Subject: Mining robot for the student lunar digging contest

Hello,

Our student team needs a remote-controlled lunar regolith mining robot. It drives over simulated lunar soil, digs, carries its load to a collecting bin and empties it there. We need one robot a year. Gravel scores and sand doesn't, so it should keep stones of 8 to 20 mm and leave sand under 3 mm behind.

At the start it must stand within 1,400 mm long, 700 mm wide and 700 mm high. It may unfold afterwards. Empty, it may weigh 55 kg, as four of us lift it. It should bring 7 kg a trip and drop it over a bin rim 500 mm high. On the flat we want at least 0.2 m/s, and loaded it must climb 15° crater sides.

A run lasts 15 minutes. Plan for a 25.6 V supply and an average draw of 180 W. The judges read off the energy used, so it must be shown on the robot. The driver sits in another room, has only WiFi, and needs to see ahead and behind.

The soil is dry, abrasive and very dusty. Nothing may leave oil or grease on it. A red stop button must be reachable from behind. It has to stop every drive even if one power switch sticks closed, and a raised load must then stay up.

Our workshop and its usual suppliers can weld, cast, mould, turn, mill, print in plastics and metal, cut and fold sheet, cut gears, bend tube, work wood and composites, make circuit boards, and anodise or paint. Standard industrial components are easy for us to get.

Could you send us a design, with the weak points named?

Regards,
The team's mechanical lead

The designer's answer:

**What the arena asks**

1. **Load cases.** The heaviest permitted robot with its load is 55 + 7 = 62 kg, or 608 N. A 15° slope takes 608 × sin 15° = 157 N. At 1.5 kg/L, 7 kg is 4.7 L. With one robot a year, nothing may need its own mould or die.

**Staying on top of the sand**

2. **Tracks, not wheels.** Two belts 85 mm wide, 654 mm between end rollers, press with 608 / (2 × 85 × 654) = 5.5 kPa. Four 320 mm wheels of the same width, sunk 10 mm, touch over 111 mm each and press with 16 kPa. They would sink in further.

3. **Staggered track motors.** Each gearmotor with encoder is 274 mm long, and the frame plates stand 354 mm apart. Two in line don't fit, and motors outside would break the width limit. The left axis therefore lies 99 mm higher and 82 mm further forward than the right, and the motors pass each other.

4. **Track drive.** A 100 W motor with 76:1 planetary gearhead gives 0.24 × 76 × 0.65 = 11.9 N·m, rated at 11. On the pulley's 45.8 mm pitch radius that is 240 N a track, against 79 N for the slope. The rest is for sand drag and skid turns. At 312°/s the belt runs at 0.25 m/s. Two 6002 bearings sit inside the pulley, either side of the belt's middle, so the 437 N peak pull doesn't overhang them. Five lipped acetal rollers a side hold the belt in turns. The right belt also passes a raised return roller.

**One drum to dig, sieve, carry and empty**

5. **Drum, not scoop.** A 4.7 L scoop of the drum's 223 mm inside width needs a section of 145 × 145 mm. It fills by a long push that relies on track grip, and doesn't turn its load over to sift it. A drum cuts a little each turn, sifts as it turns, carries with its mouth up, and empties in reverse, all on one axis.

6. **Drum shape.** The shell is one turn of a spiral in 1.5 mm aluminium. Its mouth is 22 mm high, for 20 mm stones, and sixty 5 mm holes let sand out. A baffle carries the inner end on under the shell to hold the load back. The lip is 3 mm stainless steel, as it meets the stones.

7. **Drum drive.** An 80 W motor, 76:1 gearhead and 2:1 chain give 0.19 × 76 × 0.65 × 2 = 18.8 N·m, rated at 15. A load heaped 70 mm off centre takes 7 × 9.81 × 0.07 = 4.8 N·m. The other 10.2 N·m leave 86 N at the lip's 119 mm radius. The shaft is 15 mm steel in two 6002 bearings behind felt. The sprockets can draw in a finger, so a fixed guard of 2 mm PA12 covers the chain from above, at both ends, outside but for the slots at the sprockets' hubs, and inside as far as the drum.

**From the start box to the ground and over the rim**

8. **Sliding boom.** A fixed boom with the drum 995 mm out makes the robot 1,490 mm long when level, and 1,240 mm high when raised 45°. Both miss the box. The drum therefore rides on a frame that slides 280 mm back and 135 mm forward along two box tubes.

9. **Pitch drive.** Drum and load alone ask (2.6 + 7) × 9.81 × 1.13 = 106 N·m at full reach. With boom and frame the estimate is 176 N·m.
   - A linear actuator on a 100 mm crank has only 71 mm of lever at ±45°, and would need 2.8 kN to give 200 N·m there.
   - Two gear sectors keep a constant 135 mm radius. A 60 W motor, 10:1 stage, 60:1 worm and 5.4:1 sectors give 209 N·m, rated at 200.
   - At the 320 N·m peak each mesh carries 320 / (2 × 0.135) = 1.2 kN if they share equally. The 6004 bearings take it: each sees under 2 kN, with the torque arm's push, of its 5 kN static rating. In the pinion shaft's keyed 18 mm end, 320 / 5.4 = 59 N·m makes 52 MPa of shear, or about 100 at the keyway, against some 175 for C45.
   - The 25 × 50 × 2 boom tubes see about 30 MPa at their access holes: 88 N·m each on 2,880 mm³. The peak torque makes that 56, against a yield of about 170 for 6063-T6.

10. **Slide drive.** At 45° the frame, drum and load pull 15.7 × 9.81 × sin 45° = 109 N, and dry pads add an estimated 120 N. A 40 W motor, 6:1 stage, 60:1 worm and 13.5 mm pinion give 575 N, rated at 500. The rack's teeth face sideways, so sand falls through. A roller behind the rack takes the 900 × tan 20° = 328 N that would push the teeth apart at peak force.

**Power, dust and leads**

11. **Supply.** The run needs 180 × 0.25 = 45 Wh. A 12 Ah LiFePO4 pack holds 307 Wh and can deliver the 32 A peak behind a 40 A fuse. The stop button drops the contactor and also the logic supply, so the motor drivers are disabled even if the contactor has welded. A meter in the return shows the energy used.

12. **Running dry.** Ball bearings are sealed. Sectors and rack are hard-anodised with a dry film, the carriages have polymer pads and the chain is waxed.

13. **Leads.** Four cables cross the slide in a 59-link carrier, placed over the left rail so that it passes beside the drum. Leads to the boom hang in slack loops tied at the pivot, where pitching hardly moves them. The slide motor's and front camera's leads run inside the right tube. There are no hoses.

**Making one robot**

- Frame plates, gussets, drum discs and electronics tray: laser-cut aluminium, folded or rolled where needed. Bearing and shaft seats are machined afterwards.
- Posts, beams, boom and sliding frame: sawn box tube and T-slot profile, drilled or tapped. T-slots let equipment be set in place.
- Shafts, axles, pins and spacers: turned from C45 steel or aluminium.
- Pinions and sectors: hobbed. The rack is cut from 7075 bar.
- Idlers, guides, stands, carriage blocks and chain guard: PA12, sintered without tooling.
- Bought: five gearmotors, bearings, belts, chain, carriages, carrier, electrics and fasteners.

**Assembly and service**

1. Join the frame plates with cross members, electronics tray and pinion shaft.
2. Add posts, beams, roller channels and the pitch gearbox.
3. Fit motors, rollers and idlers. Let each idler down, slip the belt on, add the outer flanges, then tension.
4. Build boom, sliding frame and drum on the bench, close the chain and put its guard on. Lower them into mesh and push the pivot through.
5. Fit sensors, rear camera, stop button and leads. The battery goes in last, from the front, and is changed the same way.

**Check against the brief**

- Start box: met. Level and drawn in, it is about 1,210 × 630 × 605 mm, of 1,400 × 700 × 700 allowed.
- Mass, 55 kg: not shown yet. The estimates run from 45 to 49 kg, which leaves 6 kg for the brakes, the chain guard's floor, the board covers and the front camera's stand. Add up their masses once they are chosen, and weigh the robot with them on.
- Load, 7 kg: to be tested. A drum that full may spill about 0.3 L a turn.
- Stones of 8 to 20 mm: the 5 mm holes keep them. The largest are to be tested, as the mouth narrows to about 20 mm under the lip's rivet heads. Shedding sand is to be tested, as sixty holes are a small open area. If it is too slow, the scoop wall needs more of them.
- Rim, 500 mm: height met. At 30° everything ahead of the tracks is about 600 mm up or more. Emptying cleanly into the bin is to be tested.
- Speed, 0.2 m/s: met, 0.25 m/s.
- Slope, 15°: drive force met; grip to be tested.
- Run of 15 minutes at 180 W on 25.6 V: met by the pack, 45 of 307 Wh. The robot's average draw has to be measured.
- WiFi and energy display: met, by the Raspberry Pi 4's own WiFi and the meter at the rear. Try the reception from the driver's room.
- View behind: met at any boom angle, as that camera stands on the frame's rear cross member.
- View ahead: missed unless the boom is near level, as the front camera tilts with it. It must move to the frame. A stand that looks over the idlers, whose flanges reach 372 mm up, and a lead that clears the swinging boom have to be worked out, and what the camera sees past the lowered drum has to be tested.
- No oil or grease on the soil: open parts run dry; the gearheads' seals are to be tested.
- Abrasive dust: not met until the boards have their covers. Wear of the open sectors, rack, pads and chain is to be tested.
- Stop button within reach from behind: met, it stands at the rear, 357 mm up.
- Stop with a stuck switch: met by the circuit; prove it before the first run.
- Raised load stays up: met for boom and slide, as both worms, at efficiencies of 0.42 and 0.36, lie under one half and lock themselves; confirm it with a full drum. Not met for the drum: until it has its brake, only gearmotor drag holds it when stopped in mid-turn.
- One robot a year: met, no piece needs a mould.

**Weak spots**

- Even with the drum slid right out, one pass cuts only about 55 mm deep, an estimate, before the sliding rails touch the ground. Deeper pits take passes side by side.
- The chain guard is open below, as a floor could hold sand against the chain. From there a finger can still reach the drum's sprocket. From outside it can reach the motor's, through the slot under that sprocket's hub, where 17 mm in height and 29 mm in width stay open. So the guard needs a floor that sheds sand and closes this slot too, which has to be worked out and tested.
- Boards are uncovered. Clean them and the chain after each run, with the battery unplugged. The boards need plastic dust covers. Their openings for the leads have to be worked out, and the temperature of drivers and computer under them has to be tested.
- Tracks and drum have no brake, and only gearmotor drag holds the robot on a slope. Both track motors and the drum motor need spring-applied brakes, held off only by current through the stop button itself, not through the contactor, which may weld. Their leads have to be worked out, and their current too: the stop circuit takes 0.8 A of its 2 A fuse, which leaves 0.4 A for each brake. The right track motor goes in past the main fuse with 23 mm to spare, so with a longer brake the fuse is fitted after it.
- The idler clamp nuts must be set to 30 N·m and no more.

The model that follows still lacks the brakes, the chain guard's floor, the board covers and the moved front camera, and must not be released without them.

design.py (build123d, millimetres) builds the pieces and their assembly, and ends with product, the parts list, where each made piece names the folder of its shop programs. Its other words: bodies: what moves as one, the first standing still; joins: how the copies of a body hold; joints: a tree, each at 0 in the pose drawn; stops: copies that meet at the end of a range; loops: pins that close a linkage; couples: gears, screws, belts and cables; rolls: how it runs on the floor; cables: drawn only; order: each copy with the way it comes from, and how far; show: about six seconds of the product at work; along: threaded on before the wire is fixed; digs: goes into the ground; yearly: how many are made in a year; spec: the ratings, loads, sizes and flows of such a product; drives: what moves each axis; tools: tool points with their payload. Part 1 of 6:

FILE: design.py
"""Tracked lunar regolith miner: two belt tracks, a pitching boom, a sliding frame and a sieve drum.

x runs to the robot's right, y forward, z up. On the boom, u runs along the rails from the pivot and w stands square to them.
"""
import math
from functools import cache

from build123d import *


LEFT, RIGHT = -1, 1
SIDES = (LEFT, RIGHT)

# ---------------------------------------------------------------- fits and standard parts
PRESS, PLASTIC_PRESS = 0.02, 0.08  # interference of a pressed ring
SLIP = 0.03  # play of a keyed or piloted seat
PRINT_PLAY = 0.2
LEAD_IN, EDGE = 0.5, 0.1  # chamfers
PITCHES = {2: 0.4, 3: 0.5, 4: 0.7, 5: 0.8, 6: 1.0, 8: 1.25, 12: 1.75}  # ISO 261 coarse
CLEAR = {2: 2.4, 3: 3.4, 4: 4.5, 5: 5.5, 6: 6.6, 8: 9.0}  # ISO 273 medium
SINK = {4: 8.96, 5: 11.2, 6: 13.44}  # ISO 10642 heads
BEARINGS = {6001: (12, 28, 8), 6002: (15, 32, 9), 6004: (20, 42, 12)}  # bore, outside, width
KEYS = {11: (4, 1.8), 12: (4, 1.8), 15: (5, 2.3), 18: (6, 2.8), 20: (6, 2.8)}  # DIN 6885: shaft: key, depth in the hub
STANDOFF_D, STANDOFF_L = 4.2, 10
CLINCH_HOLE, CLINCH_D, CLINCH_SHANK, CLINCH_H = {4: 5.4, 5: 6.4}, {4: 7.9, 5: 8.7}, 0.9, 2  # self-clinching nuts
HEAT_SET_D, HEAT_SET_L = 5, 8  # heat-set insert M4
RIVET_NUT_D, RIVET_NUT_L = 9, 14  # flush rivet nut M6
WASHERS = {4: (4.3, 9, 0.8), 5: (5.3, 10, 1), 6: (6.4, 12, 1.6)}  # ISO 7089: bore, outside, thickness
PROFILE, SLOT_W, SLOT_LIP, PROFILE_CORE = 25, 6.5, 2.2, 5  # 25-series T-slot profile, core hole for M6
SLOT_ROOM = [(8.7, 7), (4.5, 2.8)]  # the slot's flank: from the profile's axis, and to each side
END_THREAD = 18

# ---------------------------------------------------------------- tracks
TRACK_X = 257.5
BELT_W, BELT_PITCH = 85, 8  # double-sided HTD 8M
BELT_CORE, BELT_HALF, BELT_TOOTH = 1.3, 4, (5, 2.2)  # the round teeth are drawn as trapezoids
BELT_TEETH = {LEFT: 260, RIGHT: 269}
WHEEL_W = BELT_W + 4
DRIVE_AT = {LEFT: (32, 299), RIGHT: (-50, 200)}  # staggered, so that the two gearmotors pass each other
PULLEY_TEETH, PULLEY_D, GROOVE_D, GROOVE_PCD, GROOVE_TIP_R = 36, 90.3, 5.3, 88.4, 1  # ISO 13050 H8M
PULLEY_R = PULLEY_TEETH * BELT_PITCH / math.tau
PULLEY_RECESS_D, PULLEY_WEB, PULLEY_PCD, PULLEY_THREAD = 64, 24, 74, 9
CHEEK_D, CHEEK_T, CHEEK_BORE, RING_BORE = 116, 3, 24, 50
ROLLER_D, ROLLER_BORE, ROLLER_WAIST_D, ROLLER_TREAD = 56, 22, 34, 22
ROLLER_W, ROLLER_LIP_D, ROLLER_LIP_T = 93, 66, 3  # the lips keep the belt on in a skid turn
ROLLER_Z = ROLLER_D / 2 + 2 * BELT_HALF
ROLLER_FIRST, ROLLER_LAST, ROLLER_COUNT = 36, 690, 5
ROLLER_Y = [ROLLER_FIRST + k * (ROLLER_LAST - ROLLER_FIRST) / (ROLLER_COUNT - 1) for k in range(ROLLER_COUNT)]
AXLE_D, AXLE_THREAD = 16, 16
STAY_Y, STAY_D = (102, 648), 12
CHANNEL_T, CHANNEL_R, CHANNEL_W = 3, 3, 101
CHANNEL_IN, CHANNEL_OUT = TRACK_X - CHANNEL_W / 2, TRACK_X + CHANNEL_W / 2
CHANNEL_Y, CHANNEL_WEB_Y, CHANNEL_Z = (4, 716), (62, 676), (18, 108)
CHANNEL_NOSE, CHANNEL_TAIL, CHANNEL_EAR = 70, 58, 98  # heights of the flanges' ends
AXLE_L = CHANNEL_W - 2 * CHANNEL_T
IDLER_AT, IDLER_D, IDLER_FLANGE_D, IDLER_FLANGE_T, IDLER_CUP_D, IDLER_CUP = (685, 286), 104, 160, 4, 94, 44
IDLER_W = WHEEL_W + 2 * IDLER_FLANGE_T
IDLER_HUB_D, IDLER_WEB, IDLER_RIBS, IDLER_BORE, IDLER_SET_IN = 45, 5, 6, 26, 2
IDLER_HUB_L = IDLER_W - IDLER_CUP
CUP_FLOOR, CUP_PCD, CUP_BOSS_D = 4, 70, 12  # the idler's outer half comes off for the belt
IDLER_SPLIT = IDLER_HUB_L - CUP_FLOOR
CUP_SCREWS = 3
IDLER_SHANK_D, IDLER_SHANK_L, IDLER_COLLAR_D, IDLER_COLLAR_T, IDLER_STUD = 15.8, 20.5, 28, 4, 9
IDLER_SPACER_L = IDLER_HUB_L - IDLER_SET_IN - 2 * BEARINGS[6002][2]
CLAMP_WASHER = (13, 24, 2.5)  # ISO 7089 M12
TENSION_UP, TENSION_DOWN = 6, 28  # let right down, the idler gives the belt slack to pass the rollers' lips
TENSION_SCREW_L = 80
TENSION_TRAVEL, TENSION_MIDDLE = TENSION_UP + TENSION_DOWN, (TENSION_UP - TENSION_DOWN) / 2
CAP_BOLT, CAP_THREAD = 11, 9
RETURN_AT, RETURN_W, RETURN_TOP = (163, 378), 30, 389
RETURN_BLOCK_X, RETURN_BLOCK_Y, RETURN_BLOCK_Z = 173, 144, (310, 342)
RETURN_POST_X, RETURN_POST_Y, RETURN_POST_T, RETURN_POST_W = 179, 155, 15, 40
RETURN_FOOT_T, RETURN_SOCKET, RETURN_POST_BOLT_Y, RETURN_POST_THREAD = 10, 12, (141, 152), 15

# ---------------------------------------------------------------- frame
TUBE_W, TUBE_H, TUBE_WALL, BEAM_H = 25, 50, 2, 40
SLEEVE_HOLE, SLEEVE_D, SLEEVE_BORE, SLEEVE_L = 9, 8.9, 6.2, TUBE_W - TUBE_WALL  # keeps a bolt from crushing the tube
INSERT_T, INSERT_W, INSERT_H = 19, 30, 76  # lies against the post's outer wall
INSERT_AXIS = TUBE_W / 2 - TUBE_WALL
TUBE_X = CHANNEL_IN - TUBE_W / 2
PLATE_T = 5
PLATE_OUT = CHANNEL_IN - TUBE_W
PLATE_IN = PLATE_OUT - PLATE_T
BEAM_Z, BEAM_Y = 261, (75, IDLER_AT[0] - TUBE_H / 2)
POST_FOOT, POST_BOLT_Z, POST_BOLT_Y = 50, 84, 12
REAR_POST_Y, MID_POST_Y = 28, 300
REAR_POST_TOP, MID_POST_TOP, FRONT_POST_TOP = {LEFT: 255, RIGHT: 322}, BEAM_Z - BEAM_H / 2, 320
POST_TOP_BOLT_Z = 222
GUSSET_BEAM_Y, GUSSET_POST_Z, GUSSET_KNEE = (600, 640), 222, 14  # the gusset lies behind beam and post
BEAM_BOLT_Y = (100, MID_POST_Y)
RETURN_BOLTS = [(RETURN_BLOCK_Y, BEAM_Z + way * 9) for way in SIDES]
CROSS_UPPER, CROSS_LOWER, CROSS_FRONT = (-35, 270), (-35, 72.5), (250, 72.5)
STUB_Y, STUB_BOLT_Y = (-170, -15), (CROSS_UPPER[0], -70)
PLATE_BOTTOM = 55

# ---------------------------------------------------------------- gearmotors and track drives
MOTOR_D, MOTOR_PILOT_D, MOTOR_PILOT_L, MOTOR_PCD, MOTOR_SHAFT_D, MOTOR_SHAFT_L = 52, 26, 2.5, 40, 12, 30
TRACK_MOTOR_L, DRUM_MOTOR_L, ENCODER_D, ENCODER_L = 250, 165, 46, 24
HOUSING_FLANGE_D, HOUSING_FLANGE_T, HOUSING_PCD, HOUSING_D, HOUSING_L = 76, 8, 63, 42, 92
HOUSING_SPIGOT, HOUSING_THROAT, HOUSING_SEATS = 2, 22.5, (36, 79)
CIRCLIP_D, CIRCLIP_T, CIRCLIP_GROOVE = 33.7, 1.2, 1.3  # DIN 472, 32 bore
SPACER_D = 20
SOCKET_START, SOCKET_DEPTH = 1, 29
PULLEY_IN, PULLEY_OUT = TRACK_X - WHEEL_W / 2, TRACK_X + WHEEL_W / 2
SHAFT_SHOULDER = HOUSING_SEATS[0] - SOCKET_START
DRIVE_SHAFT_L = PULLEY_OUT - PLATE_OUT - SOCKET_START - 0.5
BEARING_SPACER_L = HOUSING_SEATS[1] - HOUSING_SEATS[0] - BEARINGS[6002][2]
PULLEY_SPACER_L = PULLEY_OUT - PULLEY_WEB - PLATE_OUT - HOUSING_SEATS[1] - BEARINGS[6002][2]
KEY_L, DRIVE_KEY_Z = 18, DRIVE_SHAFT_L - 12
END_WASHER_D, END_WASHER_T = 18, 1.6  # ISO 7093 M6

# ---------------------------------------------------------------- boom pitch
PITCH = 17
PITCH_LIMIT = 45
MODULE, PINION_TEETH, SECTOR_TEETH, GEAR_BACKLASH = 2.5, 20, 108, 0.15
PIVOT_Y, PINION_Z = 205, 160
PIVOT_Z = PINION_Z + MODULE * (PINION_TEETH + SECTOR_TEETH) / 2
SHAFT_D, WORM_BORE = 20, 18
FLANGE_SPIGOT_D, FLANGE_D, FLANGE_T, FLANGE_BOLT, FLANGE_EAR_D, FLANGE_BORE, SENSOR_BOLT, SENSOR_THREAD = 48, 56, 10, 35, 16, 32, 25, 6
RAIL_X = 150
SECTOR_T, SECTOR_SPAN, SECTOR_HUB_R = 8, 50, 22
SECTOR_IN = RAIL_X + TUBE_W / 2
SECTOR_ARM_U, SECTOR_BOLTS = 122, ((110, -10), (110, 10))
STOP_R, STOP_SLOT_W, WINDOW_R, WINDOW_W, WINDOW_SPAN = 88, 19, 52, 30, 24
STOP_PIN_STEPS, STOP_SLEEVE = [(18, 0, 6), (12.3, 6, 15)], (12, 16, 9)  # the sleeve is stretched on
PINION_W, PINION_HUB_D, PINION_HUB_L, PINION_BOSS_D, PINION_BOSS_L = 12, 36, 14, 25, 4.4
PINION_X = SECTOR_IN + SECTOR_T / 2 - PINION_W / 2 - PINION_HUB_L
PINION_KEY_X, PINION_KEY_L, WORM_KEY_L = 160, 25, 50
SHAFT_END_X, SHAFT_WASHER, SHAFT_THREAD = 190, (8.4, 24, 2), 18  # ISO 7093 M8
PIVOT_SHIM = (20, 28, 1)  # DIN 988; each pack is made up, from none to 2, to leave 0.1 of play
PIVOT_SPACER_L = PLATE_IN - SECTOR_IN - SECTOR_T - PIVOT_SHIM[2] - 0.1
PIVOT_FLAT_W, JOURNAL_FLAT = 5, 0.5  # set screws bear on flats
HOLDER_SOCKET_D, HOLDER_SOCKET, HOLDER_D, HOLDER_H, SENSOR_GAP = 12, 10, 16, 6, 1
WORM_W, WORM_HUB_W, WORM_L, WORM_TOP, WORM_OFFSET, WORM_BOSS_D, WORM_PCD = 71, 78, 100, 71.5, 40, 60, 75  # size 040 worm gearbox
WORM_FLANGE_END, WORM_STAGE_D, WORM_STAGE_END, WORM_MOTOR_D, WORM_MOTOR_END = 58, 52, 100, 45, 178  # planetary stage and motor
TORQUE_ARM_L, TORQUE_ARM_R, TORQUE_EYE_R, TORQUE_FLOAT = MID_POST_Y - PIVOT_Y, 47, 16, 4
TORQUE_PIN_STEPS = [(18, 0, 8), (12.3, 8, 17)]
COVER_X, COVER_T, COVER_HEM, TAPE_T, TAPE_W = 224, 0.8, (100, 122), 0.4, 50

# ---------------------------------------------------------------- boom
BOOM_U = (-25, 715)
GUIDE_RAIL_U, GUIDE_RAIL, GUIDE_SLOT_W, GUIDE_SLOT_LIP, GUIDE_CORE = (-20, 680), 20, 6.2, 1.8, 4.2  # 20-series T-slot profile
GUIDE_SLOT_ROOM = [(6.6, 5.5), (3.9, 2.8)]
GUIDE_RAIL_TOP = TUBE_H / 2 + GUIDE_RAIL
RAIL_SCREW_U = [75 + 110 * k for k in range(6)]  # from inside the tube
END_CAP_T, END_CAP_TOP, END_PLUG_L = 4, 47, 12
CARRIAGE_U, CARRIAGE_L, CARRIAGE_W, CARRIAGE_H, CARRIAGE_HOLES = 326, 60, 44, 30, (32, 36)
CARRIAGE_FOOT, CARRIAGE_PLAY, CARRIAGE_TONGUE, CARRIAGE_THREAD = 3, 0.1, 3, 8
BAR_T, BAR_BOLT_W, ROOT_BAR_U = 12, 10, 40
BAR_HALF = RAIL_X - TUBE_W / 2
BOOM_CROSS_U, BOOM_CROSS_W = 572, (PROFILE - TUBE_H) / 2
TIP_MEMBER_U = 700
BRACE_W, BRACE_BOLT = 20, 16
SLIDE_RANGE = (-280, 135)
SLIDE_STOP_STEPS = [(14, 0, 2), (12.3, 2, 11)]  # its sleeve is stretched on, and stands proud of the foot
RACK_MODULE, RACK_BACKLASH, RACK_W, RACK_T, RACK_U, RACK_BOLT = 1.5, 0.2, 20, 15, (385, 830), 8
SLIDE_PINION_AT, SLIDE_PINION_TEETH, SLIDE_PINION_W, SLIDE_PINION_NECK = (-40, 534), 18, 13, 7
SLIDE_PINION_R = RACK_MODULE * SLIDE_PINION_TEETH / 2
FEED_W, FEED_HUB_W, FEED_L, FEED_TOP, FEED_OFFSET, FEED_BOSS_D, FEED_PCD, FEED_BORE, FEED_SLEEVE_D = 42, 50, 70, 48, 25, 45, 55, 11, 17  # size 025 worm gearbox
SLIDE_MOTOR_D, SLIDE_STAGE_END, SLIDE_MOTOR_END = 42, 78, 145  # planetary stage and motor
SLIDE_KEY_Z, SLIDE_KEY_L, SLIDE_THREAD, SLIDE_WASHER = 9, 25, 13, (5.3, 15, 1.2)  # ISO 7093 M5
MOTOR_PLATE_T, MOTOR_PLATE_W, MOTOR_PLATE_BOLTS = 8, (76, 44), (24, 10)  # at the rear and at the front
BACKING_R, BACKING_EYE_R, BACKING_FOOT = 35, 11, 7  # the roller behind the rack
FRONT_CAMERA_X, FRONT_CAMERA_SCREW_L = 40, 31.75  # 1 1/4 inch
CONDUIT_U, CONDUIT_W = (150, 608), 2  # where the leads enter and leave the right tube
GUIDE_T, GUIDE_BOLTS, GUIDE_PAD_U = 10, ((638, -2), (676, -2)), (690, 795)
GUIDE_LIMITER_D, GUIDE_LIMITER_HEAD_D = 10, 14  # the guide bolts clamp steel to the sleeved tube, not the nylon
ROOT_DECK_T, ROOT_DECK_U, ROOT_DECK_X, ROOT_DECK_BOLT_X, ROOT_DECK_THREAD = 3, (-72, 104), 86, (-50, 31), 11
RECEIVER_AT, SPLICE_AT = (-78, -36), (-66, 76)
STAND_X, STAND_U, STAND_T, STAND_BOSS, STAND_FOOT = (-2, 58), 52, 3, 4, 14
COMPUTER_SIZE, COMPUTER_HOLES = (85, 56), [(-39, -24.5), (19, -24.5), (19, 24.5), (-39, 24.5)]  # Raspberry Pi pattern, 58 x 49
CONTROLLER_SIZE, CONTROLLER_HOLES = (96, 62), [(-44, -27), (44, -27), (44, 27), (-44, 27)]
DRIVER_PORTS = [(16 * k, 24) for k in (2, 1, 0, -1, -2)]  # JST XH sockets
SENSOR_PORTS, LIMIT_PORTS, HOST_PORT = [(15 * k, -24) for k in (2, 1, 0, -1, -2)], [(-42, -13), (-42, -3)], (-42, 10)
STAND_BOLT_U = 20
BOARD_T = 1.6
MODULE_SIZE, MODULE_BOLT, FILTER_W, SPLICE_SIZE, SPLICE_BOLT = (38, 28), 24, 40, (24, 22, 20), 17

# ---------------------------------------------------------------- sliding frame
SLIDE_W, SLIDE_U, RAIL_MITRE = 90, (290, 1044), 45  # the rails' front ends are mitred underneath, to stay out of the ground
SLIDE_TOP = SLIDE_W + PROFILE / 2
BLOCK_W, BLOCK_STRAP, BLOCK_SCREW_U, BLOCK_FLOOR = 45, 5, (298, 356), 7
BLOCK_U, SCRAPER_R, SCRAPER_TOP, SCRAPER_GAP = (278, 365), 14, 60, 0.5
SLIDE_STOP_U = [end + travel + way * STOP_SLEEVE[1] / 2 for end, travel, way in zip(BLOCK_U, SLIDE_RANGE, SIDES)]
MAGNET_AT, LIMIT_W, LIMIT_BOLT = (134, 360.5), 18, 8
LIMIT_U = (MAGNET_AT[1] + SLIDE_RANGE[0] + 5, MAGNET_AT[1] + SLIDE_RANGE[1] - 5)
LIMITER_D, LIMITER_HEAD_D, LIMITER_HEAD_T = 7.5, 10, 1.5  # the carriage screws clamp through these, not through the nylon
BLOCK_SINK_D, BLOCK_SINK = 11.5, 3.5  # the cross bolt's head is sunk to pass the side frame
DRUM_U, TIP_HEIGHT = 995, 35
DRUM_W = SLIDE_TOP + TIP_HEIGHT
DRUM_MOTOR_U, DRUM_MOTOR_X = 710, 100
SLIDE_CROSS_U = (400, DRUM_MOTOR_U, 800)  # the front one stands 65 clear of the cutting lip, for a hand or a stone
DECK_T, DECK_U, DECK_SCREW_U = 2, (387, 612), (425, 578)
DECK_TOP = SLIDE_TOP + DECK_T
ANGLE_LEG, ANGLE_T, ANGLE_X, ANGLE_U, ANGLE_BOLT_X = 25, 3, (-162, -90), 587, (-126, -102)
GUARD_X, GUARD_U, GUARD_W, GUARD_H, GUARD_FOOT, GUARD_CORNER, GUARD_BOLT = -15, 542, 100, 46, 26, 6, (35, 16)
BRACKET_LEG, BRACKET_T, BRACKET_L, BRACKET_BOLT_X = 65, 5, 60, (120, RAIL_X)
DECK_DRIVER_AT = (2, 468)
SENDER_AT, FILTER_AT, MOTOR_TERMINAL_AT = (78, 570), (98, 512), (84, 456)
CORNER_T, CORNER_HOLES = 3, 3  # holes along each leg of the corner plate
TIP_D, TIP_W, TIP_FOOT_L, TIP_FOOT_T, TIP_BOLT, TIP_BORE = 52, 20, 92, 10, 36, 22
FELT_D, FELT_T = 28, 3
CHAIN_PITCH, CHAIN_LINKS, SPROCKET_TEETH, SPROCKET_L, SPROCKET_T, CHAIN_ROLLER_D = 9.525, 78, (12, 24), 24, 5.3, 6.35  # ISO 606 06B-1
CHAIN_PIN_D, CHAIN_PIN_L, CHAIN_PLATES_W = 3.28, 13.5, 10.8  # ISO 606 06B-1
SLIDER_X, SLIDER_T, SLIDER_FLOOR, SLIDER_WAY, SLIDER_BOLT_X = (88, 131), 10, 5, 21, 97  # the way passes the connecting link too
CHAIN_GUARD_X, CHAIN_GUARD_U, CHAIN_GUARD_H, CHAIN_GUARD_T = (106, 129), (680, 1042), 82, 2
CHAIN_GUARD_LIFT, CHAIN_GUARD_DRUM_U = 12, 868  # it passes over the motor's bracket and the slider, and has no inner wall beside the drum
CHAIN_GUARD_FOOT_U, CHAIN_GUARD_FOOT_T, CHAIN_GUARD_SCREW_U = (815, 945), 4, (835, 925)
CARRIER_X = -RAIL_X  # over the left rail, so that its loop passes beside the drum when the frame is drawn in
CARRIER_W, CARRIER_H, CARRIER_LINK, CARRIER_PIN, CARRIER_CHEEK, CARRIER_BEND = 27, 15, 20, 5, 1.5, 20
CARRIER_RADIUS = 38  # the least that the links allow; the loop stands wider, as its ends are mounted further apart
CARRIER_SEAT, CARRIER_FLOOR, CARRIER_TAB, CARRIER_BOLT = 8, 2, 18, 6  # the end brackets: pin over the sole, and screws behind the pin
ROOT_RISER_H, DECK_RISER_H, RISER_L, RISER_WEB, RISER_FOOT, RISER_HEAD = 100, 48, 24, 12, 10, 7  # the upper run clears the deck bracket
CARRIER_START = (570, DECK_TOP + DECK_RISER_H + CARRIER_SEAT)
CARRIER_LOWER_LINKS, CARRIER_UPPER_LINKS, CARRIER_LOOP = 10, 40, [CARRIER_BEND * k for k in range(1, 10)]  # the loop: each link's slope

# ---------------------------------------------------------------- drum
DRUM_X, DRUM_ANGLE = (-126, 102), 240
WALL_R, WALL_T, WALL_OFFSET, WALL_FLAT, WALL_START = 107, 1.5, 5.5, 20, 12  # one turn of a spiral with one mouth, 22 high
INNER_R, WALL_JOIN = WALL_R - 2 * WALL_OFFSET, 2  # the second half turn, and the straight between the two
BAFFLE_R, BAFFLE_KINK, BAFFLE_SPAN = 93, 5, 60  # the way in opens to 25, so that nothing wedges; a wider or longer one carries more of the load back out
DISC_T, DISC_RIM, DISC_TAIL, TAB_L, TAB_PLAY = 2.5, 3, 8, 20, 0.2
WALL_W = DRUM_X[1] - DRUM_X[0] - 2 * DISC_T
WALL_TABS, INNER_TABS, BAFFLE_TABS = range(22, 180, 30), range(190, 360, 32), (12, 48)
SIEVE_D, SIEVE_PITCH, SIEVE_COUNT = 5, 17.5, 6
SIEVE_ROWS = [first + step for first in range(169, 360, 45) for step in (0, 8)]
LIP_L, LIP_T, LIP_R, LIP_BEVEL, RIVET_D, RIVET_PITCH, RIVET_COUNT = 28, 3, 3, 25, 3, 50, 5
LIP_EAR, LIP_SCREW_DEPTHS = 44, (13, 35)  # the lip's ears are folded down over the discs and screwed to them
TIE_D, TIE_THREAD, TIE_PCD, TIE_START = 8, 12, 140, 25
HUB_D, HUB_T, HUB_PCD, HUB_BOSS_D, HUB_BOSS_L, HUB_SPIGOT_D, HUB_SPIGOT_L = 52, 8, 40, 28, 11, 24, 14
DRUM_SHAFT_D, DRUM_SHAFT_HALF, DRUM_KEY_X, DRUM_KEY_L = 15, 176, 110, 45
SPROCKET_X = DRUM_X[1] - DISC_T + HUB_SPIGOT_L
CHAIN_X = SPROCKET_X + SPROCKET_T / 2
DRUM_SPACER_L = RAIL_X + TIP_W / 2 - BEARINGS[6002][2] - SPROCKET_X - SPROCKET_L - 0.1
COLLAR_D, COLLAR_L = 25, 12  # DIN 705, 15 bore

# ---------------------------------------------------------------- electronics bay
TRAY_T, TRAY_R, TRAY_HALF, TRAY_FRONT, TRAY_TOP = 2, 2, 175, 262, 282
TRAY_Y, TRAY_Z = CROSS_UPPER[0] + PROFILE / 2, CROSS_FRONT[1] - PROFILE / 2
TRAY_EAR_X, TRAY_EAR_Z, TRAY_SCREW_X = -213, (152, 246), (-110, 110)
DRIVER_SIZE, DRIVER_HOLES = (76, 58), [(-34, -25), (34, -25), (34, 25), (-34, 25)]
DRIVER_SUPPLY, DRIVER_MOTOR, DRIVER_SIGNAL, POLE_PITCH = (0, 23), (0, -23), (-32, 0), 5  # XT30 and JST XH sockets
DRIVER_X, DRIVER_Z = (-129, -43, 43, 129), 120
TRACK_DRIVERS, PAD_W, PAD_T = (1, 3), 25, STANDOFF_L - TRAY_T  # gap pads lead their heat into the tray
GROMMET_D, GROMMET_BORE = 20, 15
GROMMETS = [(x, 163) for x in DRIVER_X] + [(-132, 205)]
PLUG_AT, PLUG_BOLT, PLUG_HOLE, FUSE_AT, FUSE_BOLT = (-187, 222), 17, 19, (-163, 197), 34
PILOT_FUSE_AT, PILOT_FUSE_BOLT = (-206, 186), 27
JUNCTION_X, JUNCTION_Z, JUNCTION_BOLT = -10, 100, 9
CONVERTER_AT, CONVERTER_BOLT = (-92, 139), 38  # (y, z) on the right frame plate
CONTACTOR_AT, CONTACTOR_BOLT, BLOCK_AT, BLOCK_BOLT = (-92, 32), 34, (45, 32), 62
PRECHARGE_AT, PRECHARGE_BOLT = (148, 40), 33
BATTERY_SIZE, BATTERY_Y, STRAP_W, STRAP_FOOT = (265, 110, 60), 137, 30, 20
STRAP_HOOK, STRAP_PLAY = 20, 0.5
FOOT_T = 4
STOP_AT, STOP_TOP, STOP_BRACKET_W, STOP_BRACKET_T, STOP_HOLE, STOP_BOLT = (111, -72), 314, 44, 3, 22.3, 11  # IEC 60947-5-1, 22 mm
METER_X, METER_Z, METER_SIZE, METER_BOLT = -90, 246, (86, 36, 22), 28
REAR_CAMERA_X, CAMERA_BRACKET_W, CAMERA_BRACKET_BOLT = 40, 40, 12

UP = (Align.CENTER, Align.CENTER, Align.MIN)
DOWN = (Align.CENTER, Align.CENTER, Align.MAX)


# ================================================================ helpers
def polar(r, angle, centre=(0, 0)):
    return centre[0] + r * math.cos(math.radians(angle)), centre[1] + r * math.sin(math.radians(angle))


def circle_of(diameter, count=4, start=45, centre=(0, 0)):
    return [polar(diameter / 2, start + 360 * k / count, centre) for k in range(count)]


def row(pitch, count):
    return [pitch * (k - (count - 1) / 2) for k in range(count)]


def outline(points, radius=0):
    """A polygon, its corners rounded."""
    with BuildSketch() as sketch:
        Polygon(*points, align=None)
        if radius:
            fillet(sketch.vertices(), radius)
    return sketch.sketch


def half_section(points):
    """(radius, z) points, as the sketch of a revolve about Z."""
    return Plane.XZ * outline(points)


def stepped(steps, lead=LEAD_IN):
    """Half section of a shaft from (diameter, from, to) steps, chamfered at both ends."""
    points = [p for d, a, b in steps for p in ((d / 2, a), (d / 2, b))]
    (r0, z0), (r1, z1) = points[0], points[-1]
    return [(0, z0), (r0 - lead, z0), (r0, z0 + lead), *points[1:-1], (r1, z1 - lead), (r1 - lead, z1), (0, z1)]


def tap_drill(d):
    return round(d - PITCHES[d] + 0.01, 1)


def blind_thread(d, depth):
    """At the current locations: a tapped hole, drilled three pitches deeper."""
    core, floor = tap_drill(d) / 2, depth + 3 * PITCHES[d]
    with BuildPart(mode=Mode.PRIVATE) as hole:
        revolve(half_section([(0, 0), (d / 2, 0), (d / 2, -depth), (core, -depth), (core, -floor), (0, -floor - 0.6 * core)]), Axis.Z)
    add(hole.part, mode=Mode.SUBTRACT)


def facing(origin, direction):
    return Plane(origin, z_dir=direction)


def drill_across(points, d):
    """Holes along X through the whole piece, at (y, z)."""
    with Locations(*[facing((0, y, z), (1, 0, 0)) for y, z in points]):
        Hole(d / 2)


def keyed_bore(d):
    """A bore with its DIN 6885 keyway toward +X."""
    key, depth = KEYS[d]
    with BuildSketch() as sketch:
        Circle(d / 2)
        Rectangle(d / 2 + depth, key, align=(Align.MIN, Align.CENTER))
    return sketch.sketch


def key_floor(d):
    """From the axis to the floor of a shaft's keyseat."""
    key, depth = KEYS[d]
    return d / 2 + depth - key - 0.3


def keyseat(d, z, length):
    """The sketch of a keyseat on the +X side of a shaft along Z."""
    with BuildSketch(Plane.YZ.offset(key_floor(d))) as sketch:
        with Locations((0, z)):
            SlotOverall(length, KEYS[d][0], rotation=90)
    return sketch.sketch


def tooth_gap(module, teeth, top, backlash):
    """One involute gap about +X, open to the radius top."""
    r, angle = module * teeth / 2, math.radians(20)
    base, root = r * math.cos(angle), r - 1.25 * module
    width = math.pi * module / 2 + backlash
    involute = lambda a: math.tan(a) - a
    half = lambda at: math.degrees(width / 2 / r - involute(angle) + involute(math.acos(min(base / at, 1))))
    low = max(base, root)
    with BuildSketch() as sketch:
        with BuildLine():
            for way in (1, -1):
                ThreePointArc(*[polar(at, way * half(at)) for at in (low, (low + top) / 2, top)])
                if root < low:
                    Line(polar(root, way * half(low)), polar(low, way * half(low)))
            Line(polar(root, half(low)), polar(root, -half(low)))
            Polyline(polar(top, half(top)), (top + 1, 0), polar(top, -half(top)))
        make_face()
    return sketch.sketch


def wrap(wheels):
    """The pitch line of a belt round (x, y, radius) wheels, anticlockwise: arcs and straights as (length, centre or start, normal, radius)."""
    pairs = list(zip(wheels, wheels[1:] + wheels[:1]))
    normals = [math.degrees(math.atan2(b[1] - a[1], b[0] - a[0]) - math.acos((a[2] - b[2]) / math.dist(a[:2], b[:2]))) for a, b in pairs]
    runs = []
    for k, (a, b) in enumerate(pairs):
        runs.append((math.radians((normals[k] - normals[k - 1]) % 360) * a[2], a[:2], normals[k - 1], a[2]))
        start = polar(a[2], normals[k], a)
        runs.append((math.dist(start, polar(b[2], normals[k], b)), start, normals[k], 0))
    return runs


def stations(runs, count):
    """Even steps along the runs, as (point, outward normal, index of the run)."""
    step, found = sum(run[0] for run in runs) / count, []
    for n in range(count):
        s, k = n * step, 0
        while s > runs[k][0]:
            s, k = s - runs[k][0], k + 1
        _, start, normal, radius = runs[k]
        normal += math.degrees(s / radius) if radius else 0
        found.append((polar(radius, normal, start) if radius else polar(s, normal + 90, start), normal, k))
    return found


def mesh_angle(wheels, count, wheel):
    """Where a tooth or roller of the belt lies on that wheel."""
    return next(normal for _, normal, k in stations(wrap(wheels), count) if k == 2 * wheel)


def belt_face(wheels, count, core, tip, tooth):
    """One face of a toothed belt: core and tip from the pitch line, outward positive."""
    corners = ((-tooth[0] / 2, core), (-tooth[1] / 2, tip), (tooth[1] / 2, tip), (tooth[0] / 2, core))
    return Wire.make_polygon([polar(s, normal + 90, polar(n, normal, at)) for at, normal, _ in stations(wrap(wheels), count) for s, n in corners])


def hull(wheels, grow=0.0):
    """The area inside a taut band round the wheels."""
    wheels = [(x, y, r + grow) for x, y, r in wheels]
    with BuildSketch() as sketch:
        with BuildLine():
            for length, start, normal, radius in wrap(wheels):
                if radius:
                    CenterArc(start, radius, normal, math.degrees(length / radius))
                else:
                    Line(start, polar(length, normal + 90, start))
        make_face()
    return sketch.sketch


def arc_band(centre, radius, thickness, start, span):
    """Part of a ring; radius is its outside."""
    with BuildSketch() as sketch:
        with BuildLine():
            outer = CenterArc(centre, radius, start, span)
            inner = CenterArc(centre, radius - thickness, start, span)
            Line(outer @ 0, inner @ 0)
            Line(outer @ 1, inner @ 1)
        make_face()
    return sketch.sketch


def folded(points, thickness, radius):
    """The section of a bent sheet, from the corners of its middle line."""
    with BuildSketch() as sketch:
        with BuildLine():
            FilletPolyline(*points, radius=radius + thickness / 2)
        trace(line_width=thickness)
    return sketch.sketch


def track_wheels(side):
    roller = ROLLER_D / 2 + BELT_HALF
    wheels = [(*DRIVE_AT[side], PULLEY_R), (ROLLER_FIRST, ROLLER_Z, roller), (ROLLER_LAST, ROLLER_Z, roller), (*IDLER_AT, IDLER_D / 2 + BELT_HALF)]
    return wheels + [(*RETURN_AT, roller)] * (side == RIGHT)


SPROCKET_R = [CHAIN_PITCH * teeth / math.tau for teeth in SPROCKET_TEETH]
CHAIN_WHEELS = [(DRUM_MOTOR_U, DRUM_W, SPROCKET_R[0]), (DRUM_U, DRUM_W, SPROCKET_R[1])]


# ================================================================ tracks
def channel_flange(inner):
    """(y, z) corners of a flange of the roller channel, from its bottom edge to the web."""
    (tail, nose), (web_tail, web_nose), (bottom, top) = CHANNEL_Y, CHANNEL_WEB_Y, CHANNEL_Z
    rear, front = (CHANNEL_EAR, CHANNEL_EAR) if inner else (CHANNEL_TAIL, CHANNEL_NOSE)
    return [(web_tail, top), (web_tail, rear), (tail, rear), (tail, bottom), (nose, bottom), (nose, front), (web_nose, front), (web_nose, top)]


def post_foot_holes(y):
    return [(y - POST_BOLT_Y, POST_BOLT_Z), (y + POST_BOLT_Y, POST_BOLT_Z)]


AXLE_HOLES = [(y, ROLLER_Z) for y in (*ROLLER_Y, *STAY_Y)]
FOOT_HOLES = [hole for y in (REAR_POST_Y, MID_POST_Y, IDLER_AT[0]) for hole in post_foot_holes(y)]


def roller_channel(side):
    half, (bottom, top) = (CHANNEL_W - CHANNEL_T) / 2, CHANNEL_Z
    with BuildPart() as piece:
        section = folded([(-half, bottom), (-half, top - CHANNEL_T / 2), (half, top - CHANNEL_T / 2), (half, bottom)], CHANNEL_T, CHANNEL_R)
        extrude(Plane.XZ * section, CHANNEL_Y[1], dir=(0, 1, 0))
        with BuildPart(mode=Mode.INTERSECT):
            for way in SIDES:
                extrude(Plane.YZ * outline(channel_flange(way != side)), CHANNEL_W, dir=(way, 0, 0))
        drill_across(AXLE_HOLES, CLEAR[6])
        with Locations(*[facing((-side * CHANNEL_W / 2, y, z), (-side, 0, 0)) for y, z in FOOT_HOLES]):
            Hole(CLEAR[6] / 2, CHANNEL_T)
    return piece.part


def make_left_roller_channel():
    return roller_channel(LEFT)


def make_right_roller_channel():
    return roller_channel(RIGHT)


ROLLER_STEPS = [(ROLLER_LIP_D, 0, ROLLER_LIP_T), (ROLLER_D, ROLLER_LIP_T, ROLLER_TREAD), (ROLLER_WAIST_D, ROLLER_TREAD, ROLLER_W - ROLLER_TREAD),
                (ROLLER_D, ROLLER_W - ROLLER_TREAD, ROLLER_W - ROLLER_LIP_T), (ROLLER_LIP_D, ROLLER_W - ROLLER_LIP_T, ROLLER_W)]


@cache
def make_roller():
    _, seat, depth = BEARINGS[6001]
    with BuildPart() as piece:
        revolve(half_section(stepped(ROLLER_STEPS)), Axis.Z)
        with Locations(facing((0, 0, 0), (0, 0, -1)), (0, 0, ROLLER_W)):
            CounterBoreHole(ROLLER_BORE / 2, (seat - PLASTIC_PRESS) / 2, depth)
        ends = piece.edges().filter_by(GeomType.CIRCLE).group_by(Axis.Z)
        chamfer([end.sort_by(SortBy.RADIUS)[0] for end in (ends[0], ends[-1])], LEAD_IN)
    return piece.part


AXLE_SEAT = (AXLE_L - ROLLER_W) / 2 + BEARINGS[6001][2]
AXLE_STEPS = [(BEARINGS[6001][0] + PRESS / 2, 0, AXLE_SEAT), (AXLE_D, AXLE_SEAT, AXLE_L - AXLE_SEAT), (BEARINGS[6001][0] + PRESS / 2, AXLE_L - AXLE_SEAT, AXLE_L)]


def tapped_rod(steps, thread, depth):
    with BuildPart() as piece:
        revolve(half_section(stepped(steps)), Axis.Z)
        with Locations(facing((0, 0, steps[0][1]), (0, 0, -1)), (0, 0, steps[-1][2])):
            blind_thread(thread, depth)
    return piece.part


@cache
def make_roller_axle():
    return tapped_rod(AXLE_STEPS, 6, AXLE_THREAD)


@cache
def make_channel_stay():
    return tapped_rod([(STAY_D, 0, AXLE_L)], 6, AXLE_THREAD)


CUP_HOLES = circle_of(CUP_PCD, CUP_SCREWS, 0)


def round_flange(piece):
    fillet(piece.edges().filter_by(GeomType.CIRCLE).filter_by(lambda edge: abs(edge.radius - IDLER_FLANGE_D / 2) < 0.1), 1.5)


@cache
def make_front_idler():
    """The idler's inner half, with both bearings; its hub stands out to pilot the cup."""
    _, seat, depth = BEARINGS[6002]
    with BuildPart() as piece:
        Cylinder(IDLER_D / 2, IDLER_SPLIT, align=UP)
        Cylinder(IDLER_FLANGE_D / 2, IDLER_FLANGE_T, align=UP)
        Cylinder(IDLER_HUB_D / 2, IDLER_HUB_L, align=UP)
        with BuildSketch():
            Circle(IDLER_CUP_D / 2)
            Circle(IDLER_HUB_D / 2, mode=Mode.SUBTRACT)
            with PolarLocations(IDLER_D / 4, IDLER_RIBS):
                Rectangle(IDLER_D / 2, IDLER_FLANGE_T, mode=Mode.SUBTRACT)
            with Locations(*CUP_HOLES):
                Circle(CUP_BOSS_D / 2, mode=Mode.SUBTRACT)
        extrude(amount=IDLER_SPLIT - IDLER_WEB, mode=Mode.SUBTRACT)
        with Locations(facing((0, 0, 0), (0, 0, -1))):
            CounterBoreHole(IDLER_BORE / 2, (seat - PLASTIC_PRESS) / 2, depth + IDLER_SET_IN)
        with Locations((0, 0, IDLER_HUB_L)):
            Hole((seat - PLASTIC_PRESS) / 2, depth)
        with Locations(*[(x, y, IDLER_SPLIT) for x, y in CUP_HOLES]):
            Hole(HEAT_SET_D / 2, HEAT_SET_L + 1)
        round_flange(piece)
        mouths = piece.edges().filter_by(GeomType.CIRCLE).filter_by(lambda edge: abs(edge.radius - seat / 2) < 0.1).group_by(Axis.Z)
        chamfer(mouths[0] + piece.edges().group_by(Axis.Z)[-1], LEAD_IN)
    return piece.part


@cache
def make_idler_cup():
    """The outer half of the tread, with its flange; it goes in under the belt."""
    height = IDLER_W - IDLER_SPLIT
    with BuildPart() as piece:
        Cylinder(IDLER_D / 2, height, align=UP)
        chamfer(piece.edges().group_by(Axis.Z)[0], 1)
        with Locations((0, 0, height)):
            Cylinder(IDLER_FLANGE_D / 2, IDLER_FLANGE_T, align=DOWN)
            CounterBoreHole((IDLER_HUB_D + 2 * PRINT_PLAY) / 2, IDLER_CUP_D / 2, IDLER_CUP)
        with Locations(*CUP_HOLES):
            Hole(CLEAR[4] / 2)
        round_flange(piece)
    return piece.part


IDLER_GAP = TRACK_X - IDLER_W / 2 - CHANNEL_IN
IDLER_AXLE_END = IDLER_GAP + IDLER_HUB_L - 0.5
IDLER_AXLE_STEPS = [(12, -IDLER_SHANK_L - IDLER_STUD, -IDLER_SHANK_L), (IDLER_SHANK_D, -IDLER_SHANK_L, 0), (IDLER_COLLAR_D, 0, IDLER_COLLAR_T - 0.5),
                    (SPACER_D - 1, IDLER_COLLAR_T - 0.5, IDLER_GAP + IDLER_SET_IN), (BEARINGS[6002][0] - PRESS, IDLER_GAP + IDLER_SET_IN, IDLER_AXLE_END)]
IDLER_RELIEF_D, IDLER_RELIEF_L = 9.5, 3


@cache
def make_idler_axle():
    """z = 0 bears on the post; the M12 end passes through it, its nut set to 30 N m, and the tensioning screw runs in the cross hole. The bearings slip on by hand."""
    (thread, tip, shoulder), *rest = IDLER_AXLE_STEPS
    with BuildPart() as piece:
        revolve(half_section(stepped([(thread, tip, shoulder - IDLER_RELIEF_L), (IDLER_RELIEF_D, shoulder - IDLER_RELIEF_L, shoulder), *rest])), Axis.Z)
        with Locations((0, 0, IDLER_AXLE_END)):
            blind_thread(6, AXLE_THREAD)
        drill_across([(0, -TUBE_W / 2)], 8)
    return piece.part


CAP_HOLES = [(0, way * CAP_BOLT) for way in SIDES]


@cache
def make_post_cap():
    with BuildPart() as piece:
        with BuildSketch():
            RectangleRounded(TUBE_W, TUBE_H, 1)
            Circle(CLEAR[8] / 2, mode=Mode.SUBTRACT)
            with Locations(*CAP_HOLES):
                Circle(CLEAR[4] / 2, mode=Mode.SUBTRACT)
        extrude(amount=PLATE_T)
    return piece.part


RETURN_REACH = CHANNEL_IN + CHANNEL_T - RETURN_POST_X
RETURN_AXLE_STEPS = [(AXLE_STEPS[0][0], RETURN_POST_T - RETURN_SOCKET - RETURN_REACH, AXLE_SEAT), *AXLE_STEPS[1:]]
RETURN_POST_HOLES = [(RETURN_POST_X + RETURN_POST_T / 2, y) for y in RETURN_POST_BOLT_Y]


def make_return_axle():
    return tapped_rod(RETURN_AXLE_STEPS, 6, AXLE_THREAD)


def return_outline():
    """(x, z): a block across the right beam, on a foot beside it."""
    (bottom, top), outer = RETURN_BLOCK_Z, CHANNEL_IN + RETURN_FOOT_T
    with BuildSketch() as sketch:
        Polygon((CHANNEL_IN, MID_POST_TOP), (outer, MID_POST_TOP), (outer, top), (RETURN_BLOCK_X, top), (RETURN_BLOCK_X, bottom), (CHANNEL_IN, bottom), align=None)
        fillet(sketch.vertices().sort_by_distance((CHANNEL_IN, bottom))[0], 9)
    return Plane.XZ * sketch.sketch


def make_return_block():
    with BuildPart() as piece:
        extrude(return_outline(), RETURN_W / 2, both=True)
        with Locations(*[facing((CHANNEL_IN, 0, z), (-1, 0, 0)) for _, z in RETURN_BOLTS]):
            Hole(CLEAR[6] / 2)
        with Locations(*[(x, y - RETURN_BLOCK_Y, RETURN_BLOCK_Z[1]) for x, y in RETURN_POST_HOLES]):
            Hole(CLEAR[6] / 2)
    return piece.part


def make_return_post():
    """Stands on the block, clear of the belt, and holds the axle of the roller that lifts the right belt's upper run."""
    foot = RETURN_BLOCK_Z[1]
    with BuildPart() as piece:
        with Locations((RETURN_POST_X, RETURN_POST_Y, foot)):
            Box(RETURN_POST_T, RETURN_POST_W, RETURN_TOP - foot, align=(Align.MIN, Align.CENTER, Align.MIN))
        with Locations(facing((RETURN_POST_X + RETURN_POST_T, *RETURN_AT), (1, 0, 0))):
            CounterBoreHole(CLEAR[6] / 2, BEARINGS[6001][0] / 2, RETURN_SOCKET)
        chamfer(piece.edges().filter_by(GeomType.CIRCLE).sort_by(Axis.X)[-1], LEAD_IN)
        with Locations(*[facing((x, y, foot), (0, 0, -1)) for x, y in RETURN_POST_HOLES]):
            blind_thread(6, RETURN_POST_THREAD)
    return piece.part

GROOVES = circle_of(GROOVE_PCD, PULLEY_TEETH, 180 / PULLEY_TEETH)


def pulley_section():
    """The section of the toothed pulley bar."""
    with BuildSketch() as sketch:
        Circle(PULLEY_D / 2)
        with Locations(*GROOVES):
            Circle(GROOVE_D / 2, mode=Mode.SUBTRACT)
        fillet(sketch.vertices().filter_by(lambda v: abs(math.hypot(v.X, v.Y) - PULLEY_D / 2) < 0.01 and abs(v.Y) > 0.01), GROOVE_TIP_R)
    return sketch.sketch


@cache
def make_drive_pulley():
    with BuildPart() as piece:
        with BuildSketch():
            add(pulley_section())
            add(keyed_bore(BEARINGS[6002][0]), mode=Mode.SUBTRACT)
        extrude(amount=WHEEL_W)
        with Locations(facing((0, 0, 0), (0, 0, -1))):
            Hole(PULLEY_RECESS_D / 2, WHEEL_W - PULLEY_WEB)
        with Locations(*[facing((x, y, z), (0, 0, way)) for x, y in circle_of(PULLEY_PCD) for z, way in ((0, -1), (WHEEL_W, 1))]):
            blind_thread(4, PULLEY_THREAD)
    return piece.part


def pulley_flange(bore):
    with BuildPart() as piece:
        with BuildSketch():
            Circle(CHEEK_D / 2)
            Circle(bore / 2, mode=Mode.SUBTRACT)
            with Locations(*circle_of(PULLEY_PCD)):
                Circle(CLEAR[4] / 2, mode=Mode.SUBTRACT)
        extrude(amount=CHEEK_T)
    return piece.part


@cache
def make_outer_pulley_flange():
    return pulley_flange(CHEEK_BORE)


@cache
def make_inner_pulley_flange():
    return pulley_flange(RING_BORE)


CIRCLIP_Z = HOUSING_SEATS[1] + BEARINGS[6002][2]
HOUSING_STEPS = [(MOTOR_PILOT_D - SLIP, -HOUSING_SPIGOT, 0), (HOUSING_FLANGE_D, 0, HOUSING_FLANGE_T), (HOUSING_D, HOUSING_FLANGE_T, HOUSING_L)]


@cache
def make_drive_housing():
    """Carries the pulley's two bearings inside the pulley; z = 0 bears on the frame plate."""
    seat = BEARINGS[6002][1]
    with BuildPart() as piece:
        revolve(half_section(stepped(HOUSING_STEPS)), Axis.Z)
        with Locations((0, 0, HOUSING_L)):
            CounterBoreHole(HOUSING_THROAT / 2, seat / 2, HOUSING_L - HOUSING_SEATS[0])
        chamfer(piece.edges().group_by(Axis.Z)[-1].sort_by(SortBy.RADIUS)[0], LEAD_IN)
        with Locations((0, 0, CIRCLIP_Z)):
            Cylinder(CIRCLIP_D / 2, CIRCLIP_GROOVE, align=UP, mode=Mode.SUBTRACT)
        with Locations(*circle_of(HOUSING_PCD)):
            Hole(CLEAR[5] / 2)
    return piece.part


DRIVE_SHAFT_STEPS = [(SPACER_D, 0, SHAFT_SHOULDER), (BEARINGS[6002][0] - PRESS / 2, SHAFT_SHOULDER, DRIVE_SHAFT_L)]
SOCKET_KEYWAY, SOCKET_RELIEF_D = 22, 5  # the slotting tool runs out into a cross hole


@cache
def make_drive_shaft():
    """Its socket takes the gearmotor's 12 mm shaft and 4 mm key."""
    with BuildPart() as piece:
        revolve(half_section(stepped(DRIVE_SHAFT_STEPS)), Axis.Z)
        bore = MOTOR_SHAFT_D / 2
        revolve(half_section([(0, 0), (bore + LEAD_IN, 0), (bore, LEAD_IN), (bore, SOCKET_DEPTH), (0, SOCKET_DEPTH + 0.6 * bore)]), Axis.Z, mode=Mode.SUBTRACT)
        with Locations(facing((SPACER_D / 2, 0, SOCKET_KEYWAY), (1, 0, 0))):
            Hole(SOCKET_RELIEF_D / 2, SPACER_D / 2)
        extrude(keyed_bore(MOTOR_SHAFT_D), SOCKET_KEYWAY, mode=Mode.SUBTRACT)
        extrude(keyseat(15, DRIVE_KEY_Z, KEY_L), SPACER_D, mode=Mode.SUBTRACT)
        with Locations((0, 0, DRIVE_SHAFT_L)):
            blind_thread(6, AXLE_THREAD)
    return piece.part


def spacer(bore, outside, length):
    with BuildPart() as piece:
        revolve(half_section(stepped([(outside, 0, length)], EDGE)), Axis.Z)
        Hole(bore / 2 + 0.1)
    return piece.part


@cache
def make_bearing_spacer():
    return spacer(15, SPACER_D, BEARING_SPACER_L)


@cache
def make_idler_spacer():
    """Between the idler's inner rings, so that the end screw clamps them and not their balls."""
    return spacer(15, SPACER_D, IDLER_SPACER_L)


@cache
def make_pulley_spacer():
    return spacer(15, SPACER_D, PULLEY_SPACER_L)


# ================================================================ frame
def box_section(width, height):
    with BuildSketch() as sketch:
        Rectangle(width, height)
        Rectangle(width - 2 * TUBE_WALL, height - 2 * TUBE_WALL, mode=Mode.SUBTRACT)
    return sketch.sketch


def sleeve_holes(points, wall=LEFT):
    """Bolt holes along X through a tube; the hole in that wall lets the sleeve in."""
    with Locations(*[facing((wall * TUBE_W / 2, y, z), (wall, 0, 0)) for y, z in points]):
        CounterBoreHole(CLEAR[6] / 2, SLEEVE_HOLE / 2, TUBE_WALL, TUBE_W)


@cache
def make_tube_sleeve():
    return spacer(SLEEVE_BORE, SLEEVE_D, SLEEVE_L)


def wall_holes(points, d, wall=LEFT):
    """Holes along X through that wall of a tube only."""
    with Locations(*[facing((wall * TUBE_W / 2, y, z), (wall, 0, 0)) for y, z in points]):
        Hole(d / 2, TUBE_WALL)


def post(top, holes):
    with BuildPart() as piece:
        extrude(Plane.XY.offset(POST_FOOT) * box_section(TUBE_W, TUBE_H), top - POST_FOOT)
        sleeve_holes(holes)
    return piece.part


POST_HOLES = post_foot_holes(0) + [(0, POST_TOP_BOLT_Z)]
FRONT_POST_HOLES, FRONT_POST_NUTS = post_foot_holes(0), [(way * POST_BOLT_Y, GUSSET_POST_Z) for way in SIDES]
MID_POST_HOLES = POST_HOLES + [(0, PINION_Z)]
IDLER_SLOTS = {RIGHT: 16, LEFT: 26}  # for the axle's shank, and for its washer and nut, which are sunk to let the boom pass


def make_left_rear_post():
    return post(REAR_POST_TOP[LEFT], POST_HOLES)


def make_right_rear_post():
    return post(REAR_POST_TOP[RIGHT], POST_HOLES)


@cache
def make_middle_post():
    return post(MID_POST_TOP, MID_POST_HOLES)


@cache
def make_front_post():
    with BuildPart() as piece:
        add(post(FRONT_POST_TOP, FRONT_POST_HOLES))
        wall_holes(FRONT_POST_NUTS, RIVET_NUT_D)
        for wall, width in IDLER_SLOTS.items():
            with BuildSketch(Plane.YZ):
                with Locations((0, IDLER_AT[1] + TENSION_MIDDLE)):
                    SlotCenterToCenter(TENSION_TRAVEL, width, rotation=90)
            extrude(amount=wall * TUBE_W, mode=Mode.SUBTRACT)
    return piece.part


def insert_outline():
    with BuildSketch() as sketch:
        with Locations((0, FRONT_POST_TOP - IDLER_AT[1])):
            RectangleRounded(INSERT_W, INSERT_H, 1, align=(Align.CENTER, Align.MAX))
    return sketch.sketch


@cache
def make_post_insert():
    """Hangs from the cap inside the front post, where the idler axle is clamped, and guides its shank."""
    with BuildPart() as piece:
        with BuildSketch():
            add(insert_outline())
            with Locations((0, TENSION_MIDDLE)):
                SlotCenterToCenter(TENSION_TRAVEL, IDLER_SLOTS[RIGHT], rotation=90, mode=Mode.SUBTRACT)
        extrude(amount=INSERT_T)
        with Locations(*[facing((y, FRONT_POST_TOP - IDLER_AT[1], INSERT_AXIS), (0, 1, 0)) for _, y in CAP_HOLES]):
            blind_thread(4, CAP_THREAD)
        with Locations(facing((0, 0, INSERT_AXIS), (0, 1, 0))):
            Hole(CLEAR[8] / 2)
    return piece.part


def tube_along_y(height, ends, holes, wall=LEFT):
    with BuildPart() as piece:
        extrude(Plane.XZ.offset(-ends[1]) * box_section(TUBE_W, height), ends[1] - ends[0])
        sleeve_holes(holes, wall)
    return piece.part


STUB_HOLES = [(y, 0) for y in STUB_BOLT_Y]
BEAM_HOLES = [(y, 0) for y in BEAM_BOLT_Y] + [(y, z - BEAM_Z) for y, z in RETURN_BOLTS]
BEAM_NUTS = [(y, 0) for y in GUSSET_BEAM_Y]


@cache
def make_upper_beam():
    with BuildPart() as piece:
        add(tube_along_y(BEAM_H, BEAM_Y, BEAM_HOLES))
        wall_holes(BEAM_NUTS, RIVET_NUT_D)
    return piece.part


@cache
def make_rear_stub():
    return tube_along_y(TUBE_W, STUB_Y, STUB_HOLES)


GUSSET_HOLES = [(y, BEAM_Z) for y in GUSSET_BEAM_Y] + [(IDLER_AT[0] + y, z) for y, z in FRONT_POST_NUTS]


def gusset_blank():
    """Cut away where the idler's clamp nut travels."""
    rear, post, front, foot = GUSSET_BEAM_Y[0] - 14, BEAM_Y[1], IDLER_AT[0] + TUBE_H / 2, GUSSET_POST_Z - 14
    return outline([(rear, BEAM_Z + BEAM_H / 2), (rear, MID_POST_TOP), (post - GUSSET_KNEE, MID_POST_TOP), (post, MID_POST_TOP - GUSSET_KNEE), (post, foot), (front, foot),
                    (front, MID_POST_TOP), (post + 8, MID_POST_TOP), (post + 8, BEAM_Z + 3), (post - 4, BEAM_Z + BEAM_H / 2)], 4)
